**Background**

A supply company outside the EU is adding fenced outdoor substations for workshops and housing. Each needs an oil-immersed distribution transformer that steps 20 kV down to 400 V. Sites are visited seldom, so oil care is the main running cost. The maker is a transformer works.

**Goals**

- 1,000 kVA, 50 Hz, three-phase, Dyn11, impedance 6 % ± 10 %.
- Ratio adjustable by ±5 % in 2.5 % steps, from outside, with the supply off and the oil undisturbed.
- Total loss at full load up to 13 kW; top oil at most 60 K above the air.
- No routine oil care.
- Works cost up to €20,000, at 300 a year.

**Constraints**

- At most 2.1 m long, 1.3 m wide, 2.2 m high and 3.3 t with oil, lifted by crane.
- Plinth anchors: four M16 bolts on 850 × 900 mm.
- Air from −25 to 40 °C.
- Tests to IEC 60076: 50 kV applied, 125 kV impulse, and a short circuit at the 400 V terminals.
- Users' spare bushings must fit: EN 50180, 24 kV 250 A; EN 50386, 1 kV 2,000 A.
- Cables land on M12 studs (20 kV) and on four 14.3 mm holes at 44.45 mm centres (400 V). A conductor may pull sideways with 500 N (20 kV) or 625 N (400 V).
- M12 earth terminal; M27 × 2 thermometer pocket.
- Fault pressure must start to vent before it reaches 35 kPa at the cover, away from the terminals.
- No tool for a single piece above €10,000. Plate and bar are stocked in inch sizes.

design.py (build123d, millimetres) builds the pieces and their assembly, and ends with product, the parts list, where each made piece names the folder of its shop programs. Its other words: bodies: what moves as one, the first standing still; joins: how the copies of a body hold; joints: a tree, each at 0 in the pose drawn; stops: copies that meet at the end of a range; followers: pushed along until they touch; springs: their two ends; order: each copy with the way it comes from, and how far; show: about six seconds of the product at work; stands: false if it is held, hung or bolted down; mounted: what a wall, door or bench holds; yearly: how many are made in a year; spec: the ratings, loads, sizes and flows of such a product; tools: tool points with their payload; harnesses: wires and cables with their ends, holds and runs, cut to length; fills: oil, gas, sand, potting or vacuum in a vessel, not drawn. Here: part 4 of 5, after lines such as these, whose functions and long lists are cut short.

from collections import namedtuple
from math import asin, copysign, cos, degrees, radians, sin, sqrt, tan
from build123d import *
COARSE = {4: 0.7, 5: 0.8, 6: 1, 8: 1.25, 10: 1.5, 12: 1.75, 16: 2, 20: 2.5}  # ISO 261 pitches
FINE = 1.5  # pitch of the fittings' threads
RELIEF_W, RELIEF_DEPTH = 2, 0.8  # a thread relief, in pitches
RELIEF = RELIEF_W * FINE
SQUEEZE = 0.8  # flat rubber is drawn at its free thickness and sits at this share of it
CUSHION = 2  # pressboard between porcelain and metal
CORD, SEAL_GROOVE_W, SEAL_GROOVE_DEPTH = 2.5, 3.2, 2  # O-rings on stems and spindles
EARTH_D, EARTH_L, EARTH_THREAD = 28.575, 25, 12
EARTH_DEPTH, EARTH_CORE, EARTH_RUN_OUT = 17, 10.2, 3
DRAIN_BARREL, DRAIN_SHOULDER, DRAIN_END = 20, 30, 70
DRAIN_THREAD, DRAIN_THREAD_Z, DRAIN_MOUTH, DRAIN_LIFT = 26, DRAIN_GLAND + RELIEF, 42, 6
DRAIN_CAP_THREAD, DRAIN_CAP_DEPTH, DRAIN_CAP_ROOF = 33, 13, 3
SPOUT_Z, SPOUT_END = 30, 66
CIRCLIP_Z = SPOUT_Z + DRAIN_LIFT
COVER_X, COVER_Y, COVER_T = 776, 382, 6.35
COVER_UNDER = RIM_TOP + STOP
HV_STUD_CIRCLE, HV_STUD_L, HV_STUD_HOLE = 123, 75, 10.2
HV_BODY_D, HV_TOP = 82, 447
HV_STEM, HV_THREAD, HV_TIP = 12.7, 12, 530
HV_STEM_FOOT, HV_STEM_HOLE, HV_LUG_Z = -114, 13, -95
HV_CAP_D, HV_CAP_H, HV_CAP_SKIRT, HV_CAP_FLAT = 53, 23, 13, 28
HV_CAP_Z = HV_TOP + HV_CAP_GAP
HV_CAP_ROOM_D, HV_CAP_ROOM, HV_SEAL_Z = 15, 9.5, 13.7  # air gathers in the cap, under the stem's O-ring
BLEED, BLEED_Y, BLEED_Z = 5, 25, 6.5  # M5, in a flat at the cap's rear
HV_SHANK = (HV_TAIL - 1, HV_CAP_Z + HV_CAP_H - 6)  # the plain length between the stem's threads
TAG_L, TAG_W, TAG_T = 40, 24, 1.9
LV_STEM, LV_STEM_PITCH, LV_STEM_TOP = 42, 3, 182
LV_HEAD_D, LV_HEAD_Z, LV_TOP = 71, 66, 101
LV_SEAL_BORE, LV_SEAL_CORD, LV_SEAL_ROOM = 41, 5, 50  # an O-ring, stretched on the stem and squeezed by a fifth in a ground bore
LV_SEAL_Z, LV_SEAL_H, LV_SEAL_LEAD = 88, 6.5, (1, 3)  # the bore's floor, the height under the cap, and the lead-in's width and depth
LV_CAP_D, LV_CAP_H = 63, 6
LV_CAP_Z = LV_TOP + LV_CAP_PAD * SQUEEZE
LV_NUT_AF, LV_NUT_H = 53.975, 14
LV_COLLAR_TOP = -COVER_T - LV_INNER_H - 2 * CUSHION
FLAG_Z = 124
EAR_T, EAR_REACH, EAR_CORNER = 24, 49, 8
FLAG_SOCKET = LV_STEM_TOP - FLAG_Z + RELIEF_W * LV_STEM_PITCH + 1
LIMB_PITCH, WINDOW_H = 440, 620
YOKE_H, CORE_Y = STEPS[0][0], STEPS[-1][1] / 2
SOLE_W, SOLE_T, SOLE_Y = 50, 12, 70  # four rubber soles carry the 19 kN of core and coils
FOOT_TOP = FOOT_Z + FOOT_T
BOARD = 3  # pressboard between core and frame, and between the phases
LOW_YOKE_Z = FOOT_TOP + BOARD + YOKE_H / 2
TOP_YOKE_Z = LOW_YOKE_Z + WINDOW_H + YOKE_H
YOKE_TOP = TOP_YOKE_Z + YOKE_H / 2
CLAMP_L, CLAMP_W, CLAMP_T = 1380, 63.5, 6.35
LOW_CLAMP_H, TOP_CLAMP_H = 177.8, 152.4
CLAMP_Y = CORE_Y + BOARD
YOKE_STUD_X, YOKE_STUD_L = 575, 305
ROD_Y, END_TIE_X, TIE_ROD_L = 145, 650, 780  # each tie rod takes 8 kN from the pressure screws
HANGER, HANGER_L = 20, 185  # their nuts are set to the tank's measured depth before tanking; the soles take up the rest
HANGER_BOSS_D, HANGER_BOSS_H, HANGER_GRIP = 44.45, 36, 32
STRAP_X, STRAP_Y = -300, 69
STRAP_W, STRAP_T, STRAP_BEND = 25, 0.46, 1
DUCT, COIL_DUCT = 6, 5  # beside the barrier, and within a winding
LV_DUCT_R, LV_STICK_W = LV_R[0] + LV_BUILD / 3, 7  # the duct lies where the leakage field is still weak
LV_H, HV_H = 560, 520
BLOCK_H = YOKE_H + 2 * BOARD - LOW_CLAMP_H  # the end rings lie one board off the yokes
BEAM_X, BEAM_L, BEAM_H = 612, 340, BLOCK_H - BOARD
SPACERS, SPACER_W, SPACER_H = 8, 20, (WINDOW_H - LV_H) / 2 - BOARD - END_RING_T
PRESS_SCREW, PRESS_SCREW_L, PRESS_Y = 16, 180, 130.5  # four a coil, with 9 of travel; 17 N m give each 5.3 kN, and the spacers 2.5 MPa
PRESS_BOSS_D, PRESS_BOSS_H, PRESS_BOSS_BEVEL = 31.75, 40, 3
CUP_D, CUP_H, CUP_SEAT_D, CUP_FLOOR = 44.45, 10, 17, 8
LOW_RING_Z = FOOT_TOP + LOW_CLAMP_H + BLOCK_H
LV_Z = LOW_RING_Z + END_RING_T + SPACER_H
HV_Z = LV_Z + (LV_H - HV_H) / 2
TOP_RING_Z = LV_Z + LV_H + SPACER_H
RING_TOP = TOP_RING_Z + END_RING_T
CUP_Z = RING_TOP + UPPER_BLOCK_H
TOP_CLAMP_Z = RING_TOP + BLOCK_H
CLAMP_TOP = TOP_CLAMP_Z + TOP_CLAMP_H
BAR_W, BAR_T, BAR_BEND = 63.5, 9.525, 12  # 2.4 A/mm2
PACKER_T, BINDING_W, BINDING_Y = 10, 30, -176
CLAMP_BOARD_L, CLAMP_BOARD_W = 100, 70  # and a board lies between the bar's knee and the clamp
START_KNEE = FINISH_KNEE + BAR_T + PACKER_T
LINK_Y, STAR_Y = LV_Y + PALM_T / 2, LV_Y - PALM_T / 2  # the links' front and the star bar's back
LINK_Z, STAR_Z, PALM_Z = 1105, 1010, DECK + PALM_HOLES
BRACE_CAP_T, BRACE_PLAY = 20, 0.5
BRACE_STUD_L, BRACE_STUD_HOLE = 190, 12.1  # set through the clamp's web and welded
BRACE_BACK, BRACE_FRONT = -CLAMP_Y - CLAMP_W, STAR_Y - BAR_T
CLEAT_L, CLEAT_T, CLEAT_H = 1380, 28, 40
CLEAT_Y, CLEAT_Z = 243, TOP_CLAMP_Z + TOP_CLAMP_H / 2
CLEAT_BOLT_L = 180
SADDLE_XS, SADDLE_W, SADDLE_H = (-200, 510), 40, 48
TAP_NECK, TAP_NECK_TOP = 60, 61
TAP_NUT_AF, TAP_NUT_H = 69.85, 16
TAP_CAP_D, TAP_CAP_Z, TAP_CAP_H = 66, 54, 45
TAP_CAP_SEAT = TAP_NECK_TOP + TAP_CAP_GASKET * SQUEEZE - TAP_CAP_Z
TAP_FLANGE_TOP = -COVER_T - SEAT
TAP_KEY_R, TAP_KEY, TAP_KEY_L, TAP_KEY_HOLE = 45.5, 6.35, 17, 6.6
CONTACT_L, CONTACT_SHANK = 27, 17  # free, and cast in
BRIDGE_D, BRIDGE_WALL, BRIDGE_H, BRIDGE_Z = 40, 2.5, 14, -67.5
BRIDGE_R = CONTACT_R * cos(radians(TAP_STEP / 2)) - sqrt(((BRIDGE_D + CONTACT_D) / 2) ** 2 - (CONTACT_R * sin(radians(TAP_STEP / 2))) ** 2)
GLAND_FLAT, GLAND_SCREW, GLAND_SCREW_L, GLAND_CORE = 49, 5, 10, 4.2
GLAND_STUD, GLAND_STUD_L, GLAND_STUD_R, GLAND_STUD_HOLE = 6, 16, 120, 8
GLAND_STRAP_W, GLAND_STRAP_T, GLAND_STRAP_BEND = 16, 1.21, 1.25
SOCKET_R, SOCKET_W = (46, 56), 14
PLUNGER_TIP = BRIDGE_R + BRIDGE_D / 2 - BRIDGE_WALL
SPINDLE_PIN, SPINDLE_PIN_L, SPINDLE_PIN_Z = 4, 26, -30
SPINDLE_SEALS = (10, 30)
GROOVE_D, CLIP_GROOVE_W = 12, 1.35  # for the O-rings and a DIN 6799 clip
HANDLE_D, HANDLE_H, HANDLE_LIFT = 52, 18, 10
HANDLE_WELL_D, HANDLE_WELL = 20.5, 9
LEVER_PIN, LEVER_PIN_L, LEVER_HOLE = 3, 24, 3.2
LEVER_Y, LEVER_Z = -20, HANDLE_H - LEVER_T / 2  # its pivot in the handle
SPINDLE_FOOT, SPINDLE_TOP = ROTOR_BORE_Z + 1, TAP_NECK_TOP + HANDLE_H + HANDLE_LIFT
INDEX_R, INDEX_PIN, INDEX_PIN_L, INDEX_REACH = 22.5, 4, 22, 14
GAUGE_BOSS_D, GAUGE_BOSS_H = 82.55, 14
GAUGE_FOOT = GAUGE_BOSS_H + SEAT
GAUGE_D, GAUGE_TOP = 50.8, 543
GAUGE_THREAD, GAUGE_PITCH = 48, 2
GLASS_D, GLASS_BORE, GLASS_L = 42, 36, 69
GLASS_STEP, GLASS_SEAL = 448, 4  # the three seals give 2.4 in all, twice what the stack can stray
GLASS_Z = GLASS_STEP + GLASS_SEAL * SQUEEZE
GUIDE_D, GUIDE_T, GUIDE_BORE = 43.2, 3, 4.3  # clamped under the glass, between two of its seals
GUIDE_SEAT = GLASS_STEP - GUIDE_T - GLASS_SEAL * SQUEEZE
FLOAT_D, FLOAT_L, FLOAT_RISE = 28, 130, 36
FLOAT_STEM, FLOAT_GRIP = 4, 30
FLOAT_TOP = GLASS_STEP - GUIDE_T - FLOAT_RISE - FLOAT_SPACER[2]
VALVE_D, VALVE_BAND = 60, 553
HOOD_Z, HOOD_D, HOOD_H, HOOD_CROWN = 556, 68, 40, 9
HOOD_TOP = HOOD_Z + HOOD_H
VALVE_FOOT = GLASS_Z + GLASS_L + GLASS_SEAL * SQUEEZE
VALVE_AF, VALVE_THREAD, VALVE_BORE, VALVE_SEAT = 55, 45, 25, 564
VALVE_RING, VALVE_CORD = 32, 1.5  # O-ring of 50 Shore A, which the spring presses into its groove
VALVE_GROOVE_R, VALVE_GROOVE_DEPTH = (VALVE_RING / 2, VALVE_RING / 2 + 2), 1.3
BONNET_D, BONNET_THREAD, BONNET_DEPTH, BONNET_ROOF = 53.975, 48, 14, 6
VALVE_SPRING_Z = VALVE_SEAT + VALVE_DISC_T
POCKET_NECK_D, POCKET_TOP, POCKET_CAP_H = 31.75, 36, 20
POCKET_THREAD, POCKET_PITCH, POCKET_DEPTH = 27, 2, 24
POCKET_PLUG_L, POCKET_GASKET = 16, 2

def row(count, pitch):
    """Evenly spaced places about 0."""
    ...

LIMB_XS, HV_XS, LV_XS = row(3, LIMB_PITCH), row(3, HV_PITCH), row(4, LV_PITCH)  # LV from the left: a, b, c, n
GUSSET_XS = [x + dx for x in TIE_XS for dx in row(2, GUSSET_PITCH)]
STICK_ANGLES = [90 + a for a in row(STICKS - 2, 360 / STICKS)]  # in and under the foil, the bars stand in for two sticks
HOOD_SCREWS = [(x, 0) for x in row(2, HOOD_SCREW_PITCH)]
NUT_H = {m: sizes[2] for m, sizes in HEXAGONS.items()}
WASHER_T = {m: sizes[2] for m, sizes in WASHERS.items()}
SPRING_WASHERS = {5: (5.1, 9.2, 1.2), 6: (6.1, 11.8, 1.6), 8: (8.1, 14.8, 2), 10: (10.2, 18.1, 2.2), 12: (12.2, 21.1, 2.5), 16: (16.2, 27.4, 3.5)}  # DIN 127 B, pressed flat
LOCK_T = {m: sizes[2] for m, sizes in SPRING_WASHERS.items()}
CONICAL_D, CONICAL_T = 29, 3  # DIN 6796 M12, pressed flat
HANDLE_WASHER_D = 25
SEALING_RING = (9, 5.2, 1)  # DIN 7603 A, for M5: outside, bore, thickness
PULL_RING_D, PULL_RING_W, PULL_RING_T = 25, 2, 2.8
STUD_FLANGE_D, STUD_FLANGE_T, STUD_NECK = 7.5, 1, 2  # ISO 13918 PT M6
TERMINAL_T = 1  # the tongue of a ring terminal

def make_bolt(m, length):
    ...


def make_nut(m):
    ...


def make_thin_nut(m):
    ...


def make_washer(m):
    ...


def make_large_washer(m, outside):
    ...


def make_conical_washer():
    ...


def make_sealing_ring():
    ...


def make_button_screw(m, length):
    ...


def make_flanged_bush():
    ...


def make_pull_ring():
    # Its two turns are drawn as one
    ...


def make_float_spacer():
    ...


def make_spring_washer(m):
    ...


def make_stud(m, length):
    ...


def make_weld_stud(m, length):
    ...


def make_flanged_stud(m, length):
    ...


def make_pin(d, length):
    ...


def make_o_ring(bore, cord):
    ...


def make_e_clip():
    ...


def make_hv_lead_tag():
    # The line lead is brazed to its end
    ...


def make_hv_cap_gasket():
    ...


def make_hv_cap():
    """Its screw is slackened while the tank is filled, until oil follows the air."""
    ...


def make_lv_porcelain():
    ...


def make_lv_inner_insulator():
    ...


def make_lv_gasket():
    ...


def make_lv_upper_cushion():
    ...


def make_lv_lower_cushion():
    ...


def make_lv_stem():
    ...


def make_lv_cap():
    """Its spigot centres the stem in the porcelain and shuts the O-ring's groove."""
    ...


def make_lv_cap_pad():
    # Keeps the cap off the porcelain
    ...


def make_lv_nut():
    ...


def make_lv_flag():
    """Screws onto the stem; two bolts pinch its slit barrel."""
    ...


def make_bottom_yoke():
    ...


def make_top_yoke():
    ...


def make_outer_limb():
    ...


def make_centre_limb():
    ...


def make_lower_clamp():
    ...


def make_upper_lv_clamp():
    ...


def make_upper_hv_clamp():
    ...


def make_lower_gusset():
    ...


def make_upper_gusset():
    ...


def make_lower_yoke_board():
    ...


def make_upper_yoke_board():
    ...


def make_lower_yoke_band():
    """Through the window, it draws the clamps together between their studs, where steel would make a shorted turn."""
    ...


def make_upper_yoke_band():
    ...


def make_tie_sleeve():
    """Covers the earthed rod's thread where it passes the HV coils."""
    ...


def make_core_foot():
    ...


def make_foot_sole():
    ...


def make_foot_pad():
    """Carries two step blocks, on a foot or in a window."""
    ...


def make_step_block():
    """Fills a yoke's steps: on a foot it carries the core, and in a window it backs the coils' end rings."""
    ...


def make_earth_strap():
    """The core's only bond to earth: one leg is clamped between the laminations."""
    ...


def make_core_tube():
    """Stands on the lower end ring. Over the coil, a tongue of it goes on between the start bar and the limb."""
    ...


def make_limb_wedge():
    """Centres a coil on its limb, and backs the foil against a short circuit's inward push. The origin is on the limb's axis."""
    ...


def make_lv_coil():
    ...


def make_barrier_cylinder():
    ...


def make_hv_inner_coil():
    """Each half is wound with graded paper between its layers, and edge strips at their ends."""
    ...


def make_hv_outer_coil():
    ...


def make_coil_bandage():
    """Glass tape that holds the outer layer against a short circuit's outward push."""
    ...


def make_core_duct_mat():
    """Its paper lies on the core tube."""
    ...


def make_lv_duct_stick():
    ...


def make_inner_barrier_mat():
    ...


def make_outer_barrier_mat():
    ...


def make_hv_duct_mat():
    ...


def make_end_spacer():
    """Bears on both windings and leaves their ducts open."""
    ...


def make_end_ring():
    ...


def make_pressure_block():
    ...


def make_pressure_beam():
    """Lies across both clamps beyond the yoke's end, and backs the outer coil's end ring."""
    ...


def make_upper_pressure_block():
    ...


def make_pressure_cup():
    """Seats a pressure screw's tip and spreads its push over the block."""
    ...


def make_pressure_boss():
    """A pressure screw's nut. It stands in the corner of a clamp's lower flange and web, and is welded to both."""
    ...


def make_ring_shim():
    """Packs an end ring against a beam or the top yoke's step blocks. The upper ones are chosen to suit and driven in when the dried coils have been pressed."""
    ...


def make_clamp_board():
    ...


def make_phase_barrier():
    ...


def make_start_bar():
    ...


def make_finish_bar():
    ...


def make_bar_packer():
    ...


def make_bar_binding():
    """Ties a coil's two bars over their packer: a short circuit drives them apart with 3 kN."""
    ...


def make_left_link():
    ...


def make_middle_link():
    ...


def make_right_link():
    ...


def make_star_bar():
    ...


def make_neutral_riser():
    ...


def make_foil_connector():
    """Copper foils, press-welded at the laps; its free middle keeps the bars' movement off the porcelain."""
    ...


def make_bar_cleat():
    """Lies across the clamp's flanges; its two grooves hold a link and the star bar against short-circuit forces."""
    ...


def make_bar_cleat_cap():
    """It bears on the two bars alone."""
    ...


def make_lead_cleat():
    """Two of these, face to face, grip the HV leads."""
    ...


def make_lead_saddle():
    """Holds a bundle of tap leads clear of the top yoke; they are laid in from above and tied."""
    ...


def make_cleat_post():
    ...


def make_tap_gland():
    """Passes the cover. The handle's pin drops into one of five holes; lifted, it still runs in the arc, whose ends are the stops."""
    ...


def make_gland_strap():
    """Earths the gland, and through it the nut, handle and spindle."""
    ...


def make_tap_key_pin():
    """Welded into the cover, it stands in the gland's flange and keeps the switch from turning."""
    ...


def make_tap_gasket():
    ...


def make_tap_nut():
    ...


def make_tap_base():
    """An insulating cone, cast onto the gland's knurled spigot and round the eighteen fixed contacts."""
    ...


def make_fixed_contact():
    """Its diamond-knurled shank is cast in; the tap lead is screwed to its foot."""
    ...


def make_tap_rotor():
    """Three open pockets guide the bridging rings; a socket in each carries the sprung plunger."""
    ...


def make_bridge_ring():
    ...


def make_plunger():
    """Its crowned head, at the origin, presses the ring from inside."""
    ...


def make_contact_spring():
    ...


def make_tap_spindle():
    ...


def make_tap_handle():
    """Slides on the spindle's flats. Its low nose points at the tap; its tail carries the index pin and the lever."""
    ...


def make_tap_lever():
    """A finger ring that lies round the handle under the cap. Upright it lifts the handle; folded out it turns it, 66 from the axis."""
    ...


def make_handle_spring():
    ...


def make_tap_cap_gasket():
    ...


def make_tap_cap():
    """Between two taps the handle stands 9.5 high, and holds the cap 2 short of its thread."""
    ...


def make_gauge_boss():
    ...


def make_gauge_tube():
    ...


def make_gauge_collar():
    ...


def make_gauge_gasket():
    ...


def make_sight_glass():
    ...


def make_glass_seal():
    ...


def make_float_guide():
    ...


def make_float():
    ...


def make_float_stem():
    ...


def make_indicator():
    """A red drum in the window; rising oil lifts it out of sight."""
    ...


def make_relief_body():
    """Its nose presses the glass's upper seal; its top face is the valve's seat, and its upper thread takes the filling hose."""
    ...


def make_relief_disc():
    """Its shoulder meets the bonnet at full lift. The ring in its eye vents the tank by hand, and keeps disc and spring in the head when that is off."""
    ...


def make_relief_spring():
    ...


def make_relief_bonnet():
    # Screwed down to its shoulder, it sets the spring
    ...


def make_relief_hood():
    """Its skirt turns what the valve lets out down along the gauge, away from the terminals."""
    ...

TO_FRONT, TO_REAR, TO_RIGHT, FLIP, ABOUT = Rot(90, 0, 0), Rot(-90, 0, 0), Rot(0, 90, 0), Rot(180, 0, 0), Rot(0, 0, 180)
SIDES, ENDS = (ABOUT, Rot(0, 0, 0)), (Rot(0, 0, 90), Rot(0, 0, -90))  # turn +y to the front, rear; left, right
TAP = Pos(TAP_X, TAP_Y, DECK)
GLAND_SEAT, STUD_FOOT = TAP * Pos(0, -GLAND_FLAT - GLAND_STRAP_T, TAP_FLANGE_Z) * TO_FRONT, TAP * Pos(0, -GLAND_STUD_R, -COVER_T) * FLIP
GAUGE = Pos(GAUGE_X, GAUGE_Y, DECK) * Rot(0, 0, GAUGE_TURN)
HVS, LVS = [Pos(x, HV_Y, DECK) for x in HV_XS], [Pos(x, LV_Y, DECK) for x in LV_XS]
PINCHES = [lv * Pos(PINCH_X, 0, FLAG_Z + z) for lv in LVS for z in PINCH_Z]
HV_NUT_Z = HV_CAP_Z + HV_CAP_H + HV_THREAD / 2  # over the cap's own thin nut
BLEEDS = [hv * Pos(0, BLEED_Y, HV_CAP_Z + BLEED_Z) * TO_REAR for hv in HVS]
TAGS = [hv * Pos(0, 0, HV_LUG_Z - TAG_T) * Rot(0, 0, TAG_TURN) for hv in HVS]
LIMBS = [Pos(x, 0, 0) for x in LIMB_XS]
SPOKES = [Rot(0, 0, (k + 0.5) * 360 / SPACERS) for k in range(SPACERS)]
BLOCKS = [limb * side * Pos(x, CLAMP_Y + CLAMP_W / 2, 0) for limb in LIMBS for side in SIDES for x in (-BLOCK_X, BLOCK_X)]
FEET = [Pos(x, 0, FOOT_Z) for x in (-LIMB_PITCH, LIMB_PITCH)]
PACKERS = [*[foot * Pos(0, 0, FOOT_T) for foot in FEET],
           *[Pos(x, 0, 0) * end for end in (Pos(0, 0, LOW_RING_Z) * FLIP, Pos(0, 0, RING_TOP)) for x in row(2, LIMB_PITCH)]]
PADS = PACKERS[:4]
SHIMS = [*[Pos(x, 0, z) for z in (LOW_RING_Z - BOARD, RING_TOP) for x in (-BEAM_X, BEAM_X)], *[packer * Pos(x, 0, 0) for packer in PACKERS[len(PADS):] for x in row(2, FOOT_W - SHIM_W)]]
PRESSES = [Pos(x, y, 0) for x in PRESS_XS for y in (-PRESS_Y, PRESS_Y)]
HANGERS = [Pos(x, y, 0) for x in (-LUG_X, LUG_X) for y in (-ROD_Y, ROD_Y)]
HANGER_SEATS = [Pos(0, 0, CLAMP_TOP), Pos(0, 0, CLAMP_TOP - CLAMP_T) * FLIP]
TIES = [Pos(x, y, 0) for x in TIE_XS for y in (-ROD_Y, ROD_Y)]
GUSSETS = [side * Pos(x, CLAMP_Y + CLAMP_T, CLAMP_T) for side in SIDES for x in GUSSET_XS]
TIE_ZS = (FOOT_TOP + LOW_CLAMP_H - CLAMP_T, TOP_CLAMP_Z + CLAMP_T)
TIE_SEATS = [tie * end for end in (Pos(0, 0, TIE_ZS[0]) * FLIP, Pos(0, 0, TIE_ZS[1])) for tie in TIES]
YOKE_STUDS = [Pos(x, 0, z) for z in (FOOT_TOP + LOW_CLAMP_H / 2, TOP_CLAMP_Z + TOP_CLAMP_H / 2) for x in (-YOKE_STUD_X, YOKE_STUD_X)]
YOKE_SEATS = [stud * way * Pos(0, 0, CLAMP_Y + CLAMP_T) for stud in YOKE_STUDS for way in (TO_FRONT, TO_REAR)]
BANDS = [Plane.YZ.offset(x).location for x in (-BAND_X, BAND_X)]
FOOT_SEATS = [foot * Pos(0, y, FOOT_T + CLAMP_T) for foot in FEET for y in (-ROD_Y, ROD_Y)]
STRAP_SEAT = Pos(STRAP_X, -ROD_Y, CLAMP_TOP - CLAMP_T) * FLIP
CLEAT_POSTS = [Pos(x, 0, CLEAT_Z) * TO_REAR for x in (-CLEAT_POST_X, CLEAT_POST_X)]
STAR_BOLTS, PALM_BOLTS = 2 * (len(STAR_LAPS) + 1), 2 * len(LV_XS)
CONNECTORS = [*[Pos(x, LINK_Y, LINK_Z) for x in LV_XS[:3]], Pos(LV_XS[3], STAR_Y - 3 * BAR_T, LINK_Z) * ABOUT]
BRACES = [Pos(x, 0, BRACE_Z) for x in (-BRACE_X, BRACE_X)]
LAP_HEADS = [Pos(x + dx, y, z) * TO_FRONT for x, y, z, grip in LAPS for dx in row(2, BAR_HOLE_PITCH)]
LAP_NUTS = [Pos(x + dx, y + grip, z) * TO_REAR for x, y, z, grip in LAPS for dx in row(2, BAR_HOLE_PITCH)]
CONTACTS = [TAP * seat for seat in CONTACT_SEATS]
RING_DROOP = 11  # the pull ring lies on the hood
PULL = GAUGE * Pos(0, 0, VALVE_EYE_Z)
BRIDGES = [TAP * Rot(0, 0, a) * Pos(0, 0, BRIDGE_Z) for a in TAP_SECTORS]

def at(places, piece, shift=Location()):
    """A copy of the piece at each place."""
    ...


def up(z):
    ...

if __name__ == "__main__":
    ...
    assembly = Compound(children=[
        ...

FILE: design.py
        *at(HVS, make_hv_cap_gasket(), up(HV_TOP)),  # HV cap gasket
        *at(HVS, make_hv_cap(), up(HV_CAP_Z)),  # HV cap
        *at(HVS, make_o_ring(12.5, CORD), up(HV_CAP_Z + HV_SEAL_Z)),  # HV stem O-ring
        *at(BLEEDS, make_sealing_ring()),  # Bleed washer
        *at(BLEEDS, make_bolt(BLEED, 10), up(SEALING_RING[2])),  # Bleed screw

        *at(HVS, make_thin_nut(12), up(HV_CAP_Z + HV_CAP_H)),  # HV cap nut
        *at([hv * up(z) for z in (HV_NUT_Z, HV_NUT_Z + NUT_H[12] + 2 * WASHER_T[12]) for hv in HVS], make_nut(12)),  # HV top nut
        *at([hv * up(HV_NUT_Z + NUT_H[12] + k * WASHER_T[12]) for k in range(2) for hv in HVS], make_washer(12)),  # HV top washer
        *at([hv * up(z) for z in (HV_LUG_Z + WASHER_T[12] + NUT_H[12], HV_LUG_Z - TAG_T - CONICAL_T) for hv in HVS], make_nut(12), FLIP),  # HV tail nut
        *at(HVS, make_washer(12), up(HV_LUG_Z)),  # HV tail washer
        *at(HVS, make_conical_washer(), up(HV_LUG_Z - TAG_T - CONICAL_T)),  # HV conical washer
        *at(TAGS, make_hv_lead_tag()),  # HV lead tag

        *at(LVS, make_lv_gasket()),  # LV gasket
        *at(LVS, make_lv_porcelain()),  # LV porcelain
        *at(LVS, make_lv_upper_cushion(), up(-COVER_T - CUSHION)),  # LV upper cushion
        *at(LVS, make_lv_inner_insulator(), up(LV_COLLAR_TOP + CUSHION)),  # LV inner insulator
        *at(LVS, make_lv_lower_cushion(), up(LV_COLLAR_TOP)),  # LV lower cushion
        *at(LVS, make_lv_stem()),  # LV stem
        *at(LVS, make_o_ring(LV_SEAL_BORE, LV_SEAL_CORD), up(LV_SEAL_Z + LV_SEAL_CORD / 2)),  # LV stem seal
        *at(LVS, make_lv_cap_pad(), up(LV_TOP)),  # LV cap pad
        *at(LVS, make_lv_cap(), up(LV_CAP_Z)),  # LV cap
        *at(LVS, make_lv_nut(), up(LV_CAP_Z + LV_CAP_H)),  # LV nut
        *at(LVS, make_lv_flag(), up(FLAG_Z)),  # LV flag
        *at(PINCHES, make_bolt(10, 40), TO_FRONT * up(EAR_T / 2)),  # Pinch bolt
        *at(PINCHES, make_washer(10), TO_REAR * up(EAR_T / 2)),  # Pinch washer
        *at(PINCHES, make_spring_washer(10), TO_REAR * up(EAR_T / 2 + WASHER_T[10])),  # Pinch lock washer
        *at(PINCHES, make_nut(10), TO_REAR * up(EAR_T / 2 + WASHER_T[10] + LOCK_T[10])),  # Pinch nut

        *at(FEET, make_core_foot()),  # Core foot
        *at([foot * Pos(0, y, -SOLE_T * (1 + SQUEEZE) / 2) for foot in FEET for y in (-SOLE_Y, SOLE_Y)], make_foot_sole()),  # Foot sole
        *at(PADS, make_foot_pad()),  # Foot pad
        *at([packer * side for packer in PACKERS for side in SIDES], make_step_block(), up(BOARD)),  # Step block
        up(LOW_YOKE_Z) * make_bottom_yoke(),  # Bottom yoke
        up(TOP_YOKE_Z) * make_top_yoke(),  # Top yoke
        *at((ABOUT, Location()), make_outer_limb(), Pos(LIMB_PITCH, 0, (LOW_YOKE_Z + TOP_YOKE_Z) / 2)),  # Outer limb
        up((LOW_YOKE_Z + TOP_YOKE_Z) / 2) * make_centre_limb(),  # Centre limb
        *at(SIDES, make_lower_yoke_board(), Pos(0, CORE_Y + BOARD / 2, FOOT_TOP)),  # Lower yoke board
        *at(SIDES, make_upper_yoke_board(), Pos(0, CORE_Y + BOARD / 2, TOP_CLAMP_Z)),  # Upper yoke board
        *at(SIDES, make_lower_clamp(), Pos(0, CLAMP_Y, FOOT_TOP)),  # Lower clamp
        ABOUT * Pos(0, CLAMP_Y, TOP_CLAMP_Z) * make_upper_lv_clamp(),  # Upper LV clamp
        Pos(0, CLAMP_Y, TOP_CLAMP_Z) * make_upper_hv_clamp(),  # Upper HV clamp
        *at(GUSSETS, make_lower_gusset(), up(FOOT_TOP)),  # Lower gusset
        *at(GUSSETS, make_upper_gusset(), up(TOP_CLAMP_Z)),  # Upper gusset
        *at(YOKE_STUDS, make_stud(20, YOKE_STUD_L), TO_FRONT * up(YOKE_STUD_L / 2)),  # Yoke stud
        *at(YOKE_SEATS, make_washer(20)),  # Yoke washer
        *at(YOKE_SEATS, make_nut(20), up(WASHER_T[20])),  # Yoke nut
        *at(YOKE_SEATS, make_thin_nut(20), up(WASHER_T[20] + NUT_H[20])),  # Yoke lock nut
        *at([up(LOW_YOKE_Z) * place for place in BANDS], make_lower_yoke_band()),  # Lower yoke band
        *at([up(TOP_YOKE_Z) * place for place in BANDS], make_upper_yoke_band()),  # Upper yoke band
        *at(FOOT_SEATS, make_washer(16)),  # Foot washer
        *at(FOOT_SEATS, make_spring_washer(16), up(WASHER_T[16])),  # Foot lock washer
        *at(FOOT_SEATS, make_bolt(16, 30), up(WASHER_T[16] + LOCK_T[16])),  # Foot bolt
        *at(TIES, make_stud(16, TIE_ROD_L), up((sum(TIE_ZS) + TIE_ROD_L) / 2)),  # Tie rod
        *at(TIES, make_tie_sleeve(), up(FOOT_TOP + LOW_CLAMP_H)),  # Tie sleeve
        *at(TIE_SEATS, make_washer(16)),  # Tie washer
        *at(TIE_SEATS, make_nut(16), up(WASHER_T[16])),  # Tie nut
        *at(TIE_SEATS, make_thin_nut(16), up(WASHER_T[16] + NUT_H[16])),  # Tie lock nut
        *at(HANGERS, make_stud(20, HANGER_L), up(COVER_UNDER - HANGER_BOSS_H + HANGER_GRIP)),  # Hanger
        *at(HANGERS, make_nut(20), up(COVER_UNDER - HANGER_BOSS_H) * FLIP),  # Hanger lock nut
        *at([hanger * seat for seat in HANGER_SEATS for hanger in HANGERS], make_washer(20)),  # Hanger washer
        *at([hanger * seat for seat in HANGER_SEATS for hanger in HANGERS], make_nut(20), up(WASHER_T[20])),  # Hanger nut
        Pos(STRAP_X, -STRAP_Y, CLAMP_TOP) * ABOUT * make_earth_strap(),  # Earth strap
        Pos(STRAP_X, -ROD_Y, CLAMP_TOP + STRAP_T) * make_washer(8),  # Strap washer
        Pos(STRAP_X, -ROD_Y, CLAMP_TOP + STRAP_T + WASHER_T[8]) * make_bolt(8, 20),  # Strap bolt
        STRAP_SEAT * make_spring_washer(8),  # Strap lock washer
        STRAP_SEAT * up(LOCK_T[8]) * make_nut(8),  # Strap nut

        *at(LIMBS, make_core_tube(), up(LV_Z - SPACER_H)),  # Core tube
        *at([limb * up(LV_Z + LV_H / 2) * end * side for limb in LIMBS for end in (Location(), FLIP) for side in SIDES], make_limb_wedge()),  # Limb wedge
        *at(LIMBS, make_lv_coil(), up(LV_Z)),  # LV coil
        *at(LIMBS, make_barrier_cylinder(), up(LV_Z)),  # Barrier cylinder
        *at(LIMBS, make_hv_inner_coil(), up(HV_Z)),  # HV inner coil
        *at(LIMBS, make_hv_outer_coil(), up(HV_Z)),  # HV outer coil
        *at(LIMBS, make_coil_bandage(), up(HV_Z)),  # Coil bandage
        *at(LIMBS, make_core_duct_mat(), up(LV_Z)),  # Core duct mat
        *at([limb * Rot(0, 0, a) for limb in LIMBS for a in STICK_ANGLES], make_lv_duct_stick(), Pos(LV_DUCT_R + COIL_DUCT / 2, 0, LV_Z)),  # LV duct stick
        *at(LIMBS, make_inner_barrier_mat(), up(LV_Z)),  # Inner barrier mat
        *at(LIMBS, make_outer_barrier_mat(), up(HV_Z)),  # Outer barrier mat
        *at(LIMBS, make_hv_duct_mat(), up(HV_Z)),  # HV duct mat
        *at([limb * end * spoke for end in (up(LV_Z - SPACER_H), up(TOP_RING_Z) * FLIP) for limb in LIMBS for spoke in SPOKES], make_end_spacer()),  # End spacer
        *at([limb * up(z) for z in (LOW_RING_Z, TOP_RING_Z) for limb in LIMBS], make_end_ring()),  # End ring
        *at(BLOCKS, make_pressure_block(), up(LOW_RING_Z - BLOCK_H)),  # Pressure block
        *at(PRESSES, make_upper_pressure_block(), up(RING_TOP)),  # Upper pressure block
        *at(PRESSES, make_pressure_cup(), up(CUP_Z)),  # Pressure cup
        *at(PRESSES, make_pressure_boss(), up(TOP_CLAMP_Z + CLAMP_T)),  # Pressure boss
        *at(PRESSES, make_bolt(PRESS_SCREW, PRESS_SCREW_L), up(CUP_Z + CUP_FLOOR + PRESS_SCREW_L)),  # Pressure screw
        *at(PRESSES, make_thin_nut(PRESS_SCREW), up(CLAMP_TOP)),  # Pressure lock nut
        *at([Pos(x, 0, z) for z in (LOW_RING_Z - BLOCK_H, TOP_CLAMP_Z - BEAM_H) for x in (-BEAM_X, BEAM_X)], make_pressure_beam()),  # Pressure beam
        *at(SHIMS, make_ring_shim()),  # Ring shim
        *at(LIMBS, make_clamp_board(), Pos(0, -CLAMP_Y - CLAMP_BOARD_W / 2, TOP_CLAMP_Z - BOARD)),  # Clamp board
        *at([Pos(x, 0, LOW_RING_Z) for x in row(2, LIMB_PITCH)], make_phase_barrier()),  # Phase barrier

        *at(LIMBS, make_start_bar(), up(LV_Z)),  # Start bar
        *at(LIMBS, make_finish_bar(), up(LV_Z)),  # Finish bar
        *at(LIMBS, make_bar_packer(), Pos(0, BINDING_Y, START_KNEE - PACKER_T)),  # Bar packer
        *at(LIMBS, make_bar_binding(), Pos(0, BINDING_Y, START_KNEE - PACKER_T / 2) * TO_FRONT),  # Bar binding
        Pos(0, LINK_Y + BAR_T, LINK_Z) * make_left_link(),  # Left link
        Pos(0, LINK_Y + BAR_T, LINK_Z) * make_middle_link(),  # Middle link
        Pos(0, LINK_Y + BAR_T, LINK_Z) * make_right_link(),  # Right link
        Pos(0, STAR_Y, STAR_Z) * make_star_bar(),  # Star bar
        Pos(LV_XS[3], STAR_Y - BAR_T, STAR_Z) * make_neutral_riser(),  # Neutral riser
        *at(CONNECTORS, make_foil_connector()),  # Foil connector
        *at(LAP_HEADS[:-PALM_BOLTS], make_bolt(12, 40), up(WASHER_T[12])),  # Bar bolt
        *at(LAP_HEADS[-PALM_BOLTS:], make_bolt(12, 50), up(WASHER_T[12])),  # Palm bolt
        *at(LAP_HEADS, make_washer(12)),  # Bar washer
        *at(LAP_NUTS, make_conical_washer()),  # Conical washer
        *at(LAP_NUTS, make_nut(12), up(CONICAL_T)),  # Bar nut
        *at(BRACES, make_weld_stud(12, BRACE_STUD_L), TO_FRONT * up(CLAMP_Y)),  # Bar cleat stud
        *at(BRACES, make_bar_cleat()),  # Bar cleat
        *at(BRACES, make_bar_cleat_cap()),  # Bar cleat cap
        *at(BRACES, make_washer(12), TO_FRONT * up(BRACE_CAP_T - BRACE_FRONT)),  # Bar cleat washer
        *at(BRACES, make_spring_washer(12), TO_FRONT * up(BRACE_CAP_T - BRACE_FRONT + WASHER_T[12])),  # Bar cleat lock washer
        *at(BRACES, make_nut(12), TO_FRONT * up(BRACE_CAP_T - BRACE_FRONT + WASHER_T[12] + LOCK_T[12])),  # Bar cleat nut
        *at(CLEAT_POSTS, make_cleat_post(), up(CLAMP_Y + CLAMP_T)),  # Cleat post
        *at([Pos(0, CLEAT_Y, CLEAT_Z) * way for way in (FLIP, Location())], make_lead_cleat()),  # Lead cleat
        *at([Pos(x, 0, YOKE_TOP) for x in SADDLE_XS], make_lead_saddle()),  # Lead saddle
        *at(CLEAT_POSTS, make_washer(10), up(CLEAT_Y + CLEAT_T)),  # Cleat washer
        *at(CLEAT_POSTS, make_bolt(10, CLEAT_BOLT_L), up(CLEAT_Y + CLEAT_T + WASHER_T[10])),  # Cleat bolt
        *at(CLEAT_POSTS, make_spring_washer(10), up(CLAMP_Y) * FLIP),  # Cleat lock washer
        *at(CLEAT_POSTS, make_nut(10), up(CLAMP_Y - LOCK_T[10]) * FLIP),  # Cleat nut

        TAP * make_tap_gland(),  # Tap gland
        TAP * Pos(0, TAP_KEY_R, 0) * make_tap_key_pin(),  # Tap key pin
        TAP * up(TAP_FLANGE_TOP) * make_tap_gasket(),  # Tap gasket
        TAP * make_tap_nut(),  # Tap nut
        TAP * make_gland_strap(),  # Gland strap
        GLAND_SEAT * make_spring_washer(GLAND_SCREW),  # Gland lock washer
        GLAND_SEAT * up(LOCK_T[GLAND_SCREW]) * make_bolt(GLAND_SCREW, GLAND_SCREW_L),  # Gland screw
        STUD_FOOT * make_flanged_stud(GLAND_STUD, GLAND_STUD_L),  # Gland stud
        STUD_FOOT * up(GLAND_STRAP_T) * make_washer(GLAND_STUD),  # Gland stud washer
        STUD_FOOT * up(GLAND_STRAP_T + WASHER_T[GLAND_STUD]) * make_spring_washer(GLAND_STUD),  # Gland stud lock washer
        STUD_FOOT * up(GLAND_STRAP_T + WASHER_T[GLAND_STUD] + LOCK_T[GLAND_STUD]) * make_nut(GLAND_STUD),  # Gland stud nut
        TAP * make_tap_base(),  # Tap base
        *at(CONTACTS, make_fixed_contact()),  # Fixed contact
        *at(CONTACTS, make_spring_washer(6), FLIP * up(CONTACT_L + TERMINAL_T)),  # Contact washer
        *at(CONTACTS, make_bolt(6, 12), FLIP * up(CONTACT_L + TERMINAL_T + LOCK_T[6])),  # Contact screw
        TAP * make_tap_rotor(),  # Tap rotor
        *at(BRIDGES, make_bridge_ring(), Pos(BRIDGE_R, 0, -BRIDGE_H / 2)),  # Bridge ring
        *at(BRIDGES, make_plunger(), Pos(PLUNGER_TIP, 0, 0) * TO_RIGHT),  # Plunger
        *at(BRIDGES, make_contact_spring(), Pos(SOCKET_R[1], 0, 0) * TO_RIGHT),  # Contact spring
        TAP * make_tap_spindle(),  # Tap spindle
        TAP * Pos(-SPINDLE_PIN_L / 2, 0, SPINDLE_PIN_Z) * TO_RIGHT * make_pin(SPINDLE_PIN, SPINDLE_PIN_L),  # Rotor pin
        *at([TAP * up(z) for z in SPINDLE_SEALS], make_o_ring(GROOVE_D, CORD)),  # Spindle O-ring
        TAP * up(TAP_NECK_TOP) * make_e_clip(),  # Spindle clip
        TAP * up(TAP_NECK_TOP) * make_tap_handle(),  # Tap handle
        TAP * Pos(0, -INDEX_R, TAP_NECK_TOP - INDEX_REACH) * make_pin(INDEX_PIN, INDEX_PIN_L),  # Index pin
        TAP * up(TAP_NECK_TOP + LEVER_Z) * make_tap_lever(),  # Tap lever
        TAP * Pos(-LEVER_PIN_L / 2, LEVER_Y, TAP_NECK_TOP + LEVER_Z) * TO_RIGHT * make_pin(LEVER_PIN, LEVER_PIN_L),  # Lever pin
        TAP * up(TAP_NECK_TOP + HANDLE_H - HANDLE_WELL) * make_handle_spring(),  # Handle spring
        TAP * up(SPINDLE_TOP) * make_large_washer(6, HANDLE_WASHER_D),  # Handle washer
        TAP * up(SPINDLE_TOP + WASHER_T[6]) * make_spring_washer(6),  # Handle lock washer
        TAP * up(SPINDLE_TOP + WASHER_T[6] + LOCK_T[6]) * make_bolt(6, 12),  # Handle screw
        TAP * up(TAP_NECK_TOP) * make_tap_cap_gasket(),  # Tap cap gasket
        TAP * up(TAP_CAP_Z) * make_tap_cap(),  # Tap cap

        GAUGE * make_gauge_boss(),  # Gauge boss
        GAUGE * up(GAUGE_BOSS_H) * make_gauge_gasket(),  # Gauge gasket
        GAUGE * make_gauge_tube(),  # Gauge tube
        GAUGE * up(GAUGE_FOOT) * make_gauge_collar(),  # Gauge collar
        GAUGE * up(GLASS_STEP - GUIDE_T) * make_float_guide(),  # Float guide
        *at([GAUGE * up(z) for z in (GUIDE_SEAT, GLASS_Z - GLASS_SEAL, GLASS_Z + GLASS_L)], make_glass_seal()),  # Glass seal
        GAUGE * up(GLASS_Z) * make_sight_glass(),  # Sight glass
        GAUGE * up(FLOAT_TOP) * make_float(),  # Float
        GAUGE * up(FLOAT_TOP - FLOAT_GRIP) * make_float_stem(),  # Float stem
        GAUGE * up(FLOAT_TOP) * make_float_spacer(),  # Float spacer
        GAUGE * up(GLASS_STEP) * make_indicator(),  # Indicator
        GAUGE * make_relief_body(),  # Relief body
        GAUGE * up(VALVE_SEAT - VALVE_GROOVE_DEPTH + VALVE_CORD / 2) * make_o_ring(VALVE_RING, VALVE_CORD),  # Relief O-ring
        GAUGE * up(VALVE_SEAT) * make_relief_disc(),  # Relief disc
        GAUGE * up(VALVE_SPRING_Z) * make_relief_spring(),  # Relief spring
        GAUGE * up(VALVE_BAND) * make_relief_bonnet(),  # Relief bonnet
        GAUGE * up(HOOD_Z) * make_relief_hood(),  # Relief hood
        *at([GAUGE * Pos(x, y, HOOD_TOP) for x, y in HOOD_SCREWS], make_button_screw(4, 8)),  # Hood screw
        GAUGE * up(HOOD_TOP) * make_flanged_bush(),  # Relief bush
        PULL * Rot(-RING_DROOP, 0, 0) * Pos(0, (PULL_RING_D - PULL_RING_W) / 2, 0) * make_pull_ring(),  # Pull ring
    ])


# ======== Pieces
# Zinc-plated bolts and rods are of class 8.8, stainless ones A2-70.
STEEL, BRASS, COPPER, NBR = "mild steel S235", "brass C360", "copper ETP", "rubber NBR"
GREY, BROWN, RED, TINNED = "#d9dcdd paint", "#4a2226 glaze", "#b8283a paint", "tin"


def made(material, finish, *names):
    return {name: {"folder": name.lower().replace(" ", "_"), "material": material, **({"finish": finish} if finish else {})} for name in names}


def bought(what, finish, *names):
    return {name: {"bought": what, "finish": finish} for name in names}


def lock_washers(m, material, grams, *names):
    sizes = " x ".join(map(str, SPRING_WASHERS[m]))
    return {name: {"bought": f"spring lock washer M{m}, DIN 127 B, {sizes}", "material": material, "finish": material, "grams": grams} for name in names}


def thread(male, d, pitch, start, end):
    return {"male": male, "d": d, "pitch": pitch, "from": [0, 0, start], "to": [0, 0, end]}


PIECES = {
    **made(STEEL, GREY, "Skid", "Pan", "Pan end", "Drain end", "Pan stiffener", "Corner post", "Side collar", "End collar", "Side rim", "End rim", "Side stop", "End stop",
           "Side fin wall", "Rear fin wall", "End fin wall", "Side fin rod", "Rear fin rod", "End fin rod", "Hook pad", "Plate holder", "Locator", "Drain body", "Drain cap",
           "Cover", "Cover lug", "Cover rib", "Foot guide", "Tap key pin", "Hanger boss", "Pocket boss", "Pocket well", "Pocket cap", "Gauge boss", "Gauge tube", "Gauge collar"),
    **made("structural steel S355", GREY, "Tank hook"),
    **made("stainless steel 304", GREY, "LV plate", "Earth boss"),
    **made("structural steel S355", "zinc steel", "HV ring half"),
    **made("stainless steel 304", None, "Tap spindle", "Tap lever"),
    **made(STEEL, "#7a3328 paint", "Core foot", "Lower clamp", "Upper LV clamp", "Upper HV clamp", "Lower gusset", "Upper gusset", "Pressure boss"),
    **made(STEEL, "zinc steel", "Pressure cup"),
    **made("grain-oriented electrical steel", None, "Bottom yoke", "Top yoke", "Outer limb", "Centre limb"),
    **made("copper winding", None, "LV coil", "HV inner coil", "HV outer coil"),
    **made("insulation winding", None, "Core tube", "Barrier cylinder", "Coil bandage", "Tie sleeve", "Lower yoke band", "Upper yoke band", "Bar binding", "HV stem sleeve",
           "Core duct mat", "Inner barrier mat", "Outer barrier mat", "HV duct mat"),
    **made("pressboard", None, "Foot pad", "Ring shim", "Clamp board", "Lower yoke board", "Upper yoke board", "Phase barrier", "HV cushion", "LV upper cushion", "LV lower cushion"),
    **made("PET", "black plastic", "Gasket ring"),
    **made("laminated pressboard", None, "End spacer", "End ring", "Bar cleat", "Bar cleat cap", "Bar packer", "LV duct stick"),
    **made("densified wood", None, "Pressure block", "Upper pressure block", "Pressure beam", "Step block", "Limb wedge", "Lead cleat", "Cleat post", "Lead saddle"),
    **made(COPPER, None, "Start bar", "Finish bar"),
    **made(COPPER, TINNED, "Left link", "Middle link", "Right link", "Star bar", "Neutral riser", "Earth strap", "Gland strap", "LV stem", "HV lead tag"),
    **made("laminated busbar copper", TINNED, "Foil connector", "Cover strap"),
    **made(COPPER, "silver", "Bridge ring"),
    **made("porcelain", BROWN, "HV porcelain", "LV porcelain", "LV inner insulator"),
    **made(BRASS, TINNED, "HV stem", "HV stem key", "HV cap", "LV cap", "LV nut"),
    **made(BRASS, "silver", "Fixed contact"),
    **made(BRASS, None, "Plunger", "Drain spindle", "Relief disc", "Float guide"),
    **made("brass CC754S", TINNED, "LV flag"),
    **made("aluminium 6061-T6", "nickel", "Tap gland", "Tap nut", "Tap handle"),
    **made("aluminium 6061-T6", None, "Float stem", "Relief bonnet"),
    **made("aluminium 6061-T6", GREY, "Relief body", "Relief hood"),
    **made("aluminium 6061-T6", RED, "Tap cap"),
    **made("cast epoxy", None, "Tap base"),
    **made("phenolic laminate", None, "Tap rotor"),
    **made("PA12", "red plastic", "Indicator"),
    **made("borosilicate glass 3.3", "clear", "Sight glass"),
    **made("spring steel", None, "Contact spring"),
    **made("stainless steel 304", None, "Relief spring", "Handle spring"),
    **made(NBR, None, "Cover gasket", "Drain gasket", "HV gasket", "HV ring pad", "HV cap gasket", "LV gasket", "LV cap pad",
           "Tap gasket", "Tap cap gasket", "Gauge gasket", "Glass seal", "Pocket gasket", "Foot sole"),
    **bought("ISO4017 M12x55", "stainless steel", "Cover bolt"),
    **bought("ISO7089 M12", "stainless steel", "Cover washer"),
    **bought("ISO4032 M12", "stainless steel", "Cover nut"),
    **bought("ISO4017 M12x20", "stainless steel", "Bonding bolt"),
    **bought("ISO4017 M10x40", "stainless steel", "Pinch bolt"),
    **bought("ISO7089 M10", "stainless steel", "HV stud washer", "Pinch washer"),
    **bought("ISO4032 M10", "stainless steel", "Pinch nut"),
    **bought("ISO7040 M10", "stainless steel", "HV stud nut"),
    **bought("ISO4017 M5x10", "nickel", "Bleed screw"),
    **bought("ISO4035 M12", "nickel", "HV cap nut"),
    **bought("ISO4032 M12", "nickel", "HV top nut"),
    **bought("ISO7089 M12", "nickel", "HV top washer"),
    **bought("ISO4032 M12", "brass", "HV tail nut"),
    **bought("ISO7089 M12", "brass", "HV tail washer"),
    **bought(f"ROD M20x{YOKE_STUD_L}", "zinc steel", "Yoke stud"),
    **bought(f"ROD M20x{HANGER_L}", "zinc steel", "Hanger"),
    **bought("ISO7089 M20", "zinc steel", "Yoke washer", "Hanger washer"),
    **bought("ISO4032 M20", "zinc steel", "Yoke nut", "Hanger nut", "Hanger lock nut"),
    **bought("ISO4035 M20", "zinc steel", "Yoke lock nut"),
    **bought(f"ROD M16x{TIE_ROD_L}", "zinc steel", "Tie rod"),
    **bought("ISO4017 M16x30", "zinc steel", "Foot bolt"),
    **bought("ISO7089 M16", "zinc steel", "Foot washer", "Tie washer"),
    **bought("ISO4032 M16", "zinc steel", "Tie nut"),
    **bought("ISO4035 M16", "zinc steel", "Tie lock nut", "Pressure lock nut"),
    **bought(f"ISO4017 M{PRESS_SCREW}x{PRESS_SCREW_L}", "zinc steel", "Pressure screw"),
    **bought("ISO4017 M8x20", "zinc steel", "Strap bolt"),
    **bought("ISO4032 M8", "zinc steel", "Strap nut"),
    **bought("ISO7089 M8", "zinc steel", "Strap washer"),
    **bought("ISO4017 M12x40", "zinc steel", "Bar bolt"),
    **bought("ISO4017 M12x50", "zinc steel", "Palm bolt"),
    **bought("ISO7089 M12", "zinc steel", "Bar washer", "Bar cleat washer"),
    **bought("ISO4032 M12", "zinc steel", "Bar nut", "Bar cleat nut"),

    **bought(f"ISO4017 M10x{CLEAT_BOLT_L}", "zinc steel", "Cleat bolt"),
    **bought("ISO7089 M10", "zinc steel", "Cleat washer"),
    **bought("ISO4032 M10", "zinc steel", "Cleat nut"),
    **bought("ISO7380 M4x8", "stainless steel", "Hood screw"),
    **bought("ISO4017 M6x12", "stainless steel", "Handle screw"),
    **bought("ISO4017 M6x12", "brass", "Contact screw"),
    **bought(f"ISO4017 M{GLAND_SCREW}x{GLAND_SCREW_L}", "zinc steel", "Gland screw"),
    **bought("ISO7089 M6", "zinc steel", "Gland stud washer"),
    **bought("ISO4032 M6", "zinc steel", "Gland stud nut"),
    **bought("DIN6799 12", "stainless steel", "Spindle clip"),
    **bought("ORING 12x2.5", NBR, "Spindle O-ring"),
    **bought("ORING 12.5x2.5", NBR, "HV stem O-ring"),
    **bought("ORING 19x2.5", NBR, "Drain O-ring"),
    **bought("ORING 32x1.5", NBR, "Relief O-ring"),
    **bought(f"ORING {LV_SEAL_BORE}x{LV_SEAL_CORD}", NBR, "LV stem seal"),
    "HV stud": {"bought": f"stud with a plain weld end, DIN 525 M10 x {HV_STUD_L}", "material": "stainless steel 304", "finish": "stainless steel", "grams": 42},
    "Bar cleat stud": {"bought": f"stud with a plain weld end, DIN 525 M12 x {BRACE_STUD_L}", "material": STEEL, "finish": "steel", "grams": 160},
    "Gland stud": {"bought": f"weld stud M{GLAND_STUD} x {GLAND_STUD_L}, ISO 13918 PT, steel 4.8, copper plated", "material": STEEL, "finish": "copper plated steel", "grams": 3},
    "Drain circlip": {"bought": "bore circlip DIN 472 26 x 1.2, groove 27.2 x 1.3", "material": "spring steel", "finish": "blackened spring steel", "grams": 1.6, "flexible": True},
    "Index pin": {"bought": f"hardened dowel pin {INDEX_PIN} m6 x {INDEX_PIN_L}, steel, ISO 8734", "material": "hardened steel, 60 HRC", "finish": "ground steel", "grams": 3.1},
    "Rotor pin": {"bought": f"slotted spring pin ISO 8752 {SPINDLE_PIN} x {SPINDLE_PIN_L}", "material": "spring steel", "finish": "blackened steel", "grams": 1.6},
    "Lever pin": {"bought": f"slotted spring pin ISO 8752 {LEVER_PIN} x {LEVER_PIN_L}", "material": "stainless spring steel 301", "finish": "stainless steel", "grams": 0.8},
    "Handle washer": {"bought": "penny washer M6, 25 x 1.6", "material": "stainless steel 304", "finish": "stainless steel", "grams": 5.8},
    **lock_washers(5, "zinc steel", 0.36, "Gland lock washer"),
    **lock_washers(6, "zinc steel", 0.9, "Contact washer", "Handle lock washer", "Gland stud lock washer"),
    **lock_washers(8, "zinc steel", 1.6, "Strap lock washer"),
    **lock_washers(10, "zinc steel", 2.6, "Cleat lock washer"),
    **lock_washers(10, "stainless steel", 2.6, "Pinch lock washer"),
    **lock_washers(12, "zinc steel", 4, "Bar cleat lock washer"),
    **lock_washers(16, "zinc steel", 9.2, "Foot lock washer"),
    "Bonding washer": {"bought": "conical washer DIN 6796 M12, 13 x 29 x 3, stainless", "material": "stainless spring steel 301", "finish": "stainless steel", "grams": 12},
    **{name: {"bought": "conical washer DIN 6796 M12, 13 x 29 x 3", "material": "spring steel", "finish": "blackened steel", "grams": 12} for name in ("Conical washer", "HV conical washer")},
    "Bleed washer": {"bought": "flat sealing ring DIN 7603 5 x 9 x 1, copper, for M5", "material": "copper", "finish": "copper", "grams": 0.4},
    "Relief bush": {"bought": "flanged plain bush 8 x 10 x 10, flange 15, plastic", "material": "filled pa6 with solid lubricant", "finish": "dark grey plastic", "grams": 0.55},
    "Pull ring": {"bought": "split key ring 25, inside 21, wire 2 x 1.4, 6.5 kg, stainless", "material": "stainless spring steel 301", "finish": "stainless steel", "grams": 2.8},
    "Float spacer": {"bought": "aluminium round spacer M4 x 15, plain, outside 8", "material": "aluminium", "finish": "plain aluminium", "grams": 1.45},
    "Float": {"bought": f"rigid closed-cell nitrile float {FLOAT_D} x {FLOAT_L}", "material": "foam", "finish": "black plastic", "grams": 17},
}
THREADS = {
    "HV stud": [thread(True, 10, COARSE[10], 30, HV_STUD_L)],
    "Bar cleat stud": [thread(True, 12, COARSE[12], BRACE_STUD_L - 55, BRACE_STUD_L)],
    "Earth boss": [thread(False, EARTH_THREAD, COARSE[EARTH_THREAD], EARTH_L - EARTH_DEPTH, EARTH_L)],
    "Hanger boss": [thread(False, HANGER, COARSE[HANGER], 0, HANGER_BOSS_H)],
    "Pressure boss": [thread(False, PRESS_SCREW, COARSE[PRESS_SCREW], 0, PRESS_BOSS_H)],
    "Gland stud": [thread(True, GLAND_STUD, COARSE[GLAND_STUD], STUD_NECK, GLAND_STUD_L)],
    "Drain body": [thread(False, DRAIN_THREAD, FINE, DRAIN_THREAD_Z, CIRCLIP_Z - 0.1), thread(True, DRAIN_CAP_THREAD, FINE, DRAIN_SHOULDER + RELIEF, DRAIN_MOUTH)],
    "Drain spindle": [thread(True, DRAIN_THREAD, FINE, DRAIN_THREAD_Z, SPOUT_Z)],
    "Drain cap": [thread(False, DRAIN_CAP_THREAD, FINE, 0, DRAIN_CAP_DEPTH - RELIEF)],
    "Pocket boss": [thread(False, POCKET_THREAD, POCKET_PITCH, POCKET_TOP - POCKET_DEPTH + RELIEF_W * POCKET_PITCH, POCKET_TOP)],
    "Pocket cap": [thread(True, POCKET_THREAD, POCKET_PITCH, -POCKET_PLUG_L, -RELIEF_W * POCKET_PITCH)],
    "LV stem": [thread(True, LV_STEM, LV_STEM_PITCH, LV_TOP + 1, LV_STEM_TOP)],
    "LV nut": [thread(False, LV_STEM, LV_STEM_PITCH, 0, LV_NUT_H)],
    "LV flag": [thread(False, LV_STEM, LV_STEM_PITCH, 0, FLAG_SOCKET - RELIEF_W * LV_STEM_PITCH)],
    "HV stem": [thread(True, HV_THREAD, COARSE[HV_THREAD], HV_STEM_FOOT, HV_SHANK[0] - 3), thread(True, HV_THREAD, COARSE[HV_THREAD], HV_SHANK[1] + 3, HV_TIP)],
    "Tap gland": [thread(True, TAP_NECK, FINE, -3, TAP_NECK_TOP)],
    "Tap nut": [thread(False, TAP_NECK, FINE, 0, TAP_NUT_H)],
    "Tap cap": [thread(False, TAP_NECK, FINE, 0, TAP_CAP_SEAT - RELIEF)],
    "Gauge boss": [thread(False, GAUGE_THREAD, GAUGE_PITCH, 0, GAUGE_BOSS_H)],
    "Gauge tube": [thread(True, GAUGE_THREAD, GAUGE_PITCH, 1, GAUGE_FOOT - RELIEF_W * GAUGE_PITCH), thread(False, VALVE_THREAD, FINE, VALVE_FOOT + RELIEF, GAUGE_TOP)],
    "Relief body": [thread(True, VALVE_THREAD, FINE, VALVE_FOOT + RELIEF, GAUGE_TOP - RELIEF), thread(True, BONNET_THREAD, FINE, VALVE_BAND + RELIEF, VALVE_SEAT)],
    "Relief bonnet": [thread(False, BONNET_THREAD, FINE, 0, BONNET_DEPTH - RELIEF)],
}
for piece, threads in THREADS.items():
    PIECES[piece]["threads"] = threads


def each(name, count, batch=0):
    """The names of count copies; batch skips that many such sets."""
    return [f"{name}-{batch * count + k}" for k in range(1, count + 1)]


def joined(how, copies, *others):
    return [[copy, other, how] for copy in copies for other in others]


# ======== Joins
# Tank and cover are MIG welded oil-tight, the stops stitched, the bars TIG welded to the foil. Glue is epoxy on the core and casein on the board.
CLAMP_GUSSETS = {
    "Lower clamp-1": each("Lower gusset", len(GUSSET_XS)), "Lower clamp-2": each("Lower gusset", len(GUSSET_XS), 1),
    "Upper LV clamp-1": each("Upper gusset", len(GUSSET_XS)), "Upper HV clamp-1": each("Upper gusset", len(GUSSET_XS), 1),
}
CLAMP_BOSSES = {"Upper LV clamp-1": each("Pressure boss", len(PRESSES))[::2], "Upper HV clamp-1": each("Pressure boss", len(PRESSES))[1::2]}
MAT_LAYERS = {
    "Core duct mat": ("Core tube", "LV coil"), "Inner barrier mat": ("LV coil", "Barrier cylinder"),
    "Outer barrier mat": ("Barrier cylinder", "HV inner coil"), "HV duct mat": ("HV inner coil", "HV outer coil"),
}
HV_RINGS, LV_RINGS = each("Gasket ring", len(HVS)), each("Gasket ring", len(HVS + LVS))[len(HVS):]
JOINS = [
    *joined("weld", [*each("Skid", 2), "Pan end-1", "Drain end-1", *each("Corner post", 4), *each("Locator", 4), "Side fin wall-1", "Rear fin wall-1", "Earth boss-1"], "Pan-1"),
    *joined("weld", each("Pan stiffener", 2), "Pan-1", "Pan end-1", "Drain end-1"),
    *[j for k in range(2) for j in joined("weld", each("Foot guide", 2, k), f"Pan stiffener-{k + 1}")],
    *joined("weld", ["Corner post-1", "Corner post-2"], "Side collar-1", "Side fin wall-1"),
    *joined("weld", ["Corner post-3", "Corner post-4"], "Side collar-2", "Rear fin wall-1"),
    *joined("weld", ["Corner post-1", "Corner post-4"], "Pan end-1", "End collar-1", "End fin wall-1"),
    *joined("weld", ["Corner post-2", "Corner post-3"], "Drain end-1", "End collar-2", "End fin wall-2"),
    *joined("weld", each("Side collar", 2), *each("End collar", 2)),
    *joined("weld", each("Side rim", 2), *each("End rim", 2)),
    *[[f"{wall} {a}-{k}", f"{wall} {b}-{k}", "weld"] for wall in ("Side", "End") for k in (1, 2) for a, b in (("rim", "collar"), ("stop", "rim"))],
    *joined("weld", ["Side fin wall-1"], "Side collar-1", *each("Side fin rod", 2)),
    *joined("weld", ["Rear fin wall-1"], "Side collar-2", *each("Rear fin rod", 2)),
    *[j for k in range(2) for j in joined("weld", [f"End fin wall-{k + 1}"], f"End collar-{k + 1}", *each("End fin rod", 2, k))],
    *[j for k in range(2) for j in joined("weld", each("Tank hook", 2, k) + each("Hook pad", 2, k), f"Side collar-{k + 1}")],
    *joined("weld", ["Hook pad-2", "Hook pad-3"], "End collar-1"), *joined("weld", ["Hook pad-1", "Hook pad-4"], "End collar-2"),
    ["End fin wall-1", "Pan end-1", "weld"], ["End fin wall-2", "Drain end-1", "weld"], ["Drain body-1", "Drain end-1", "weld"],
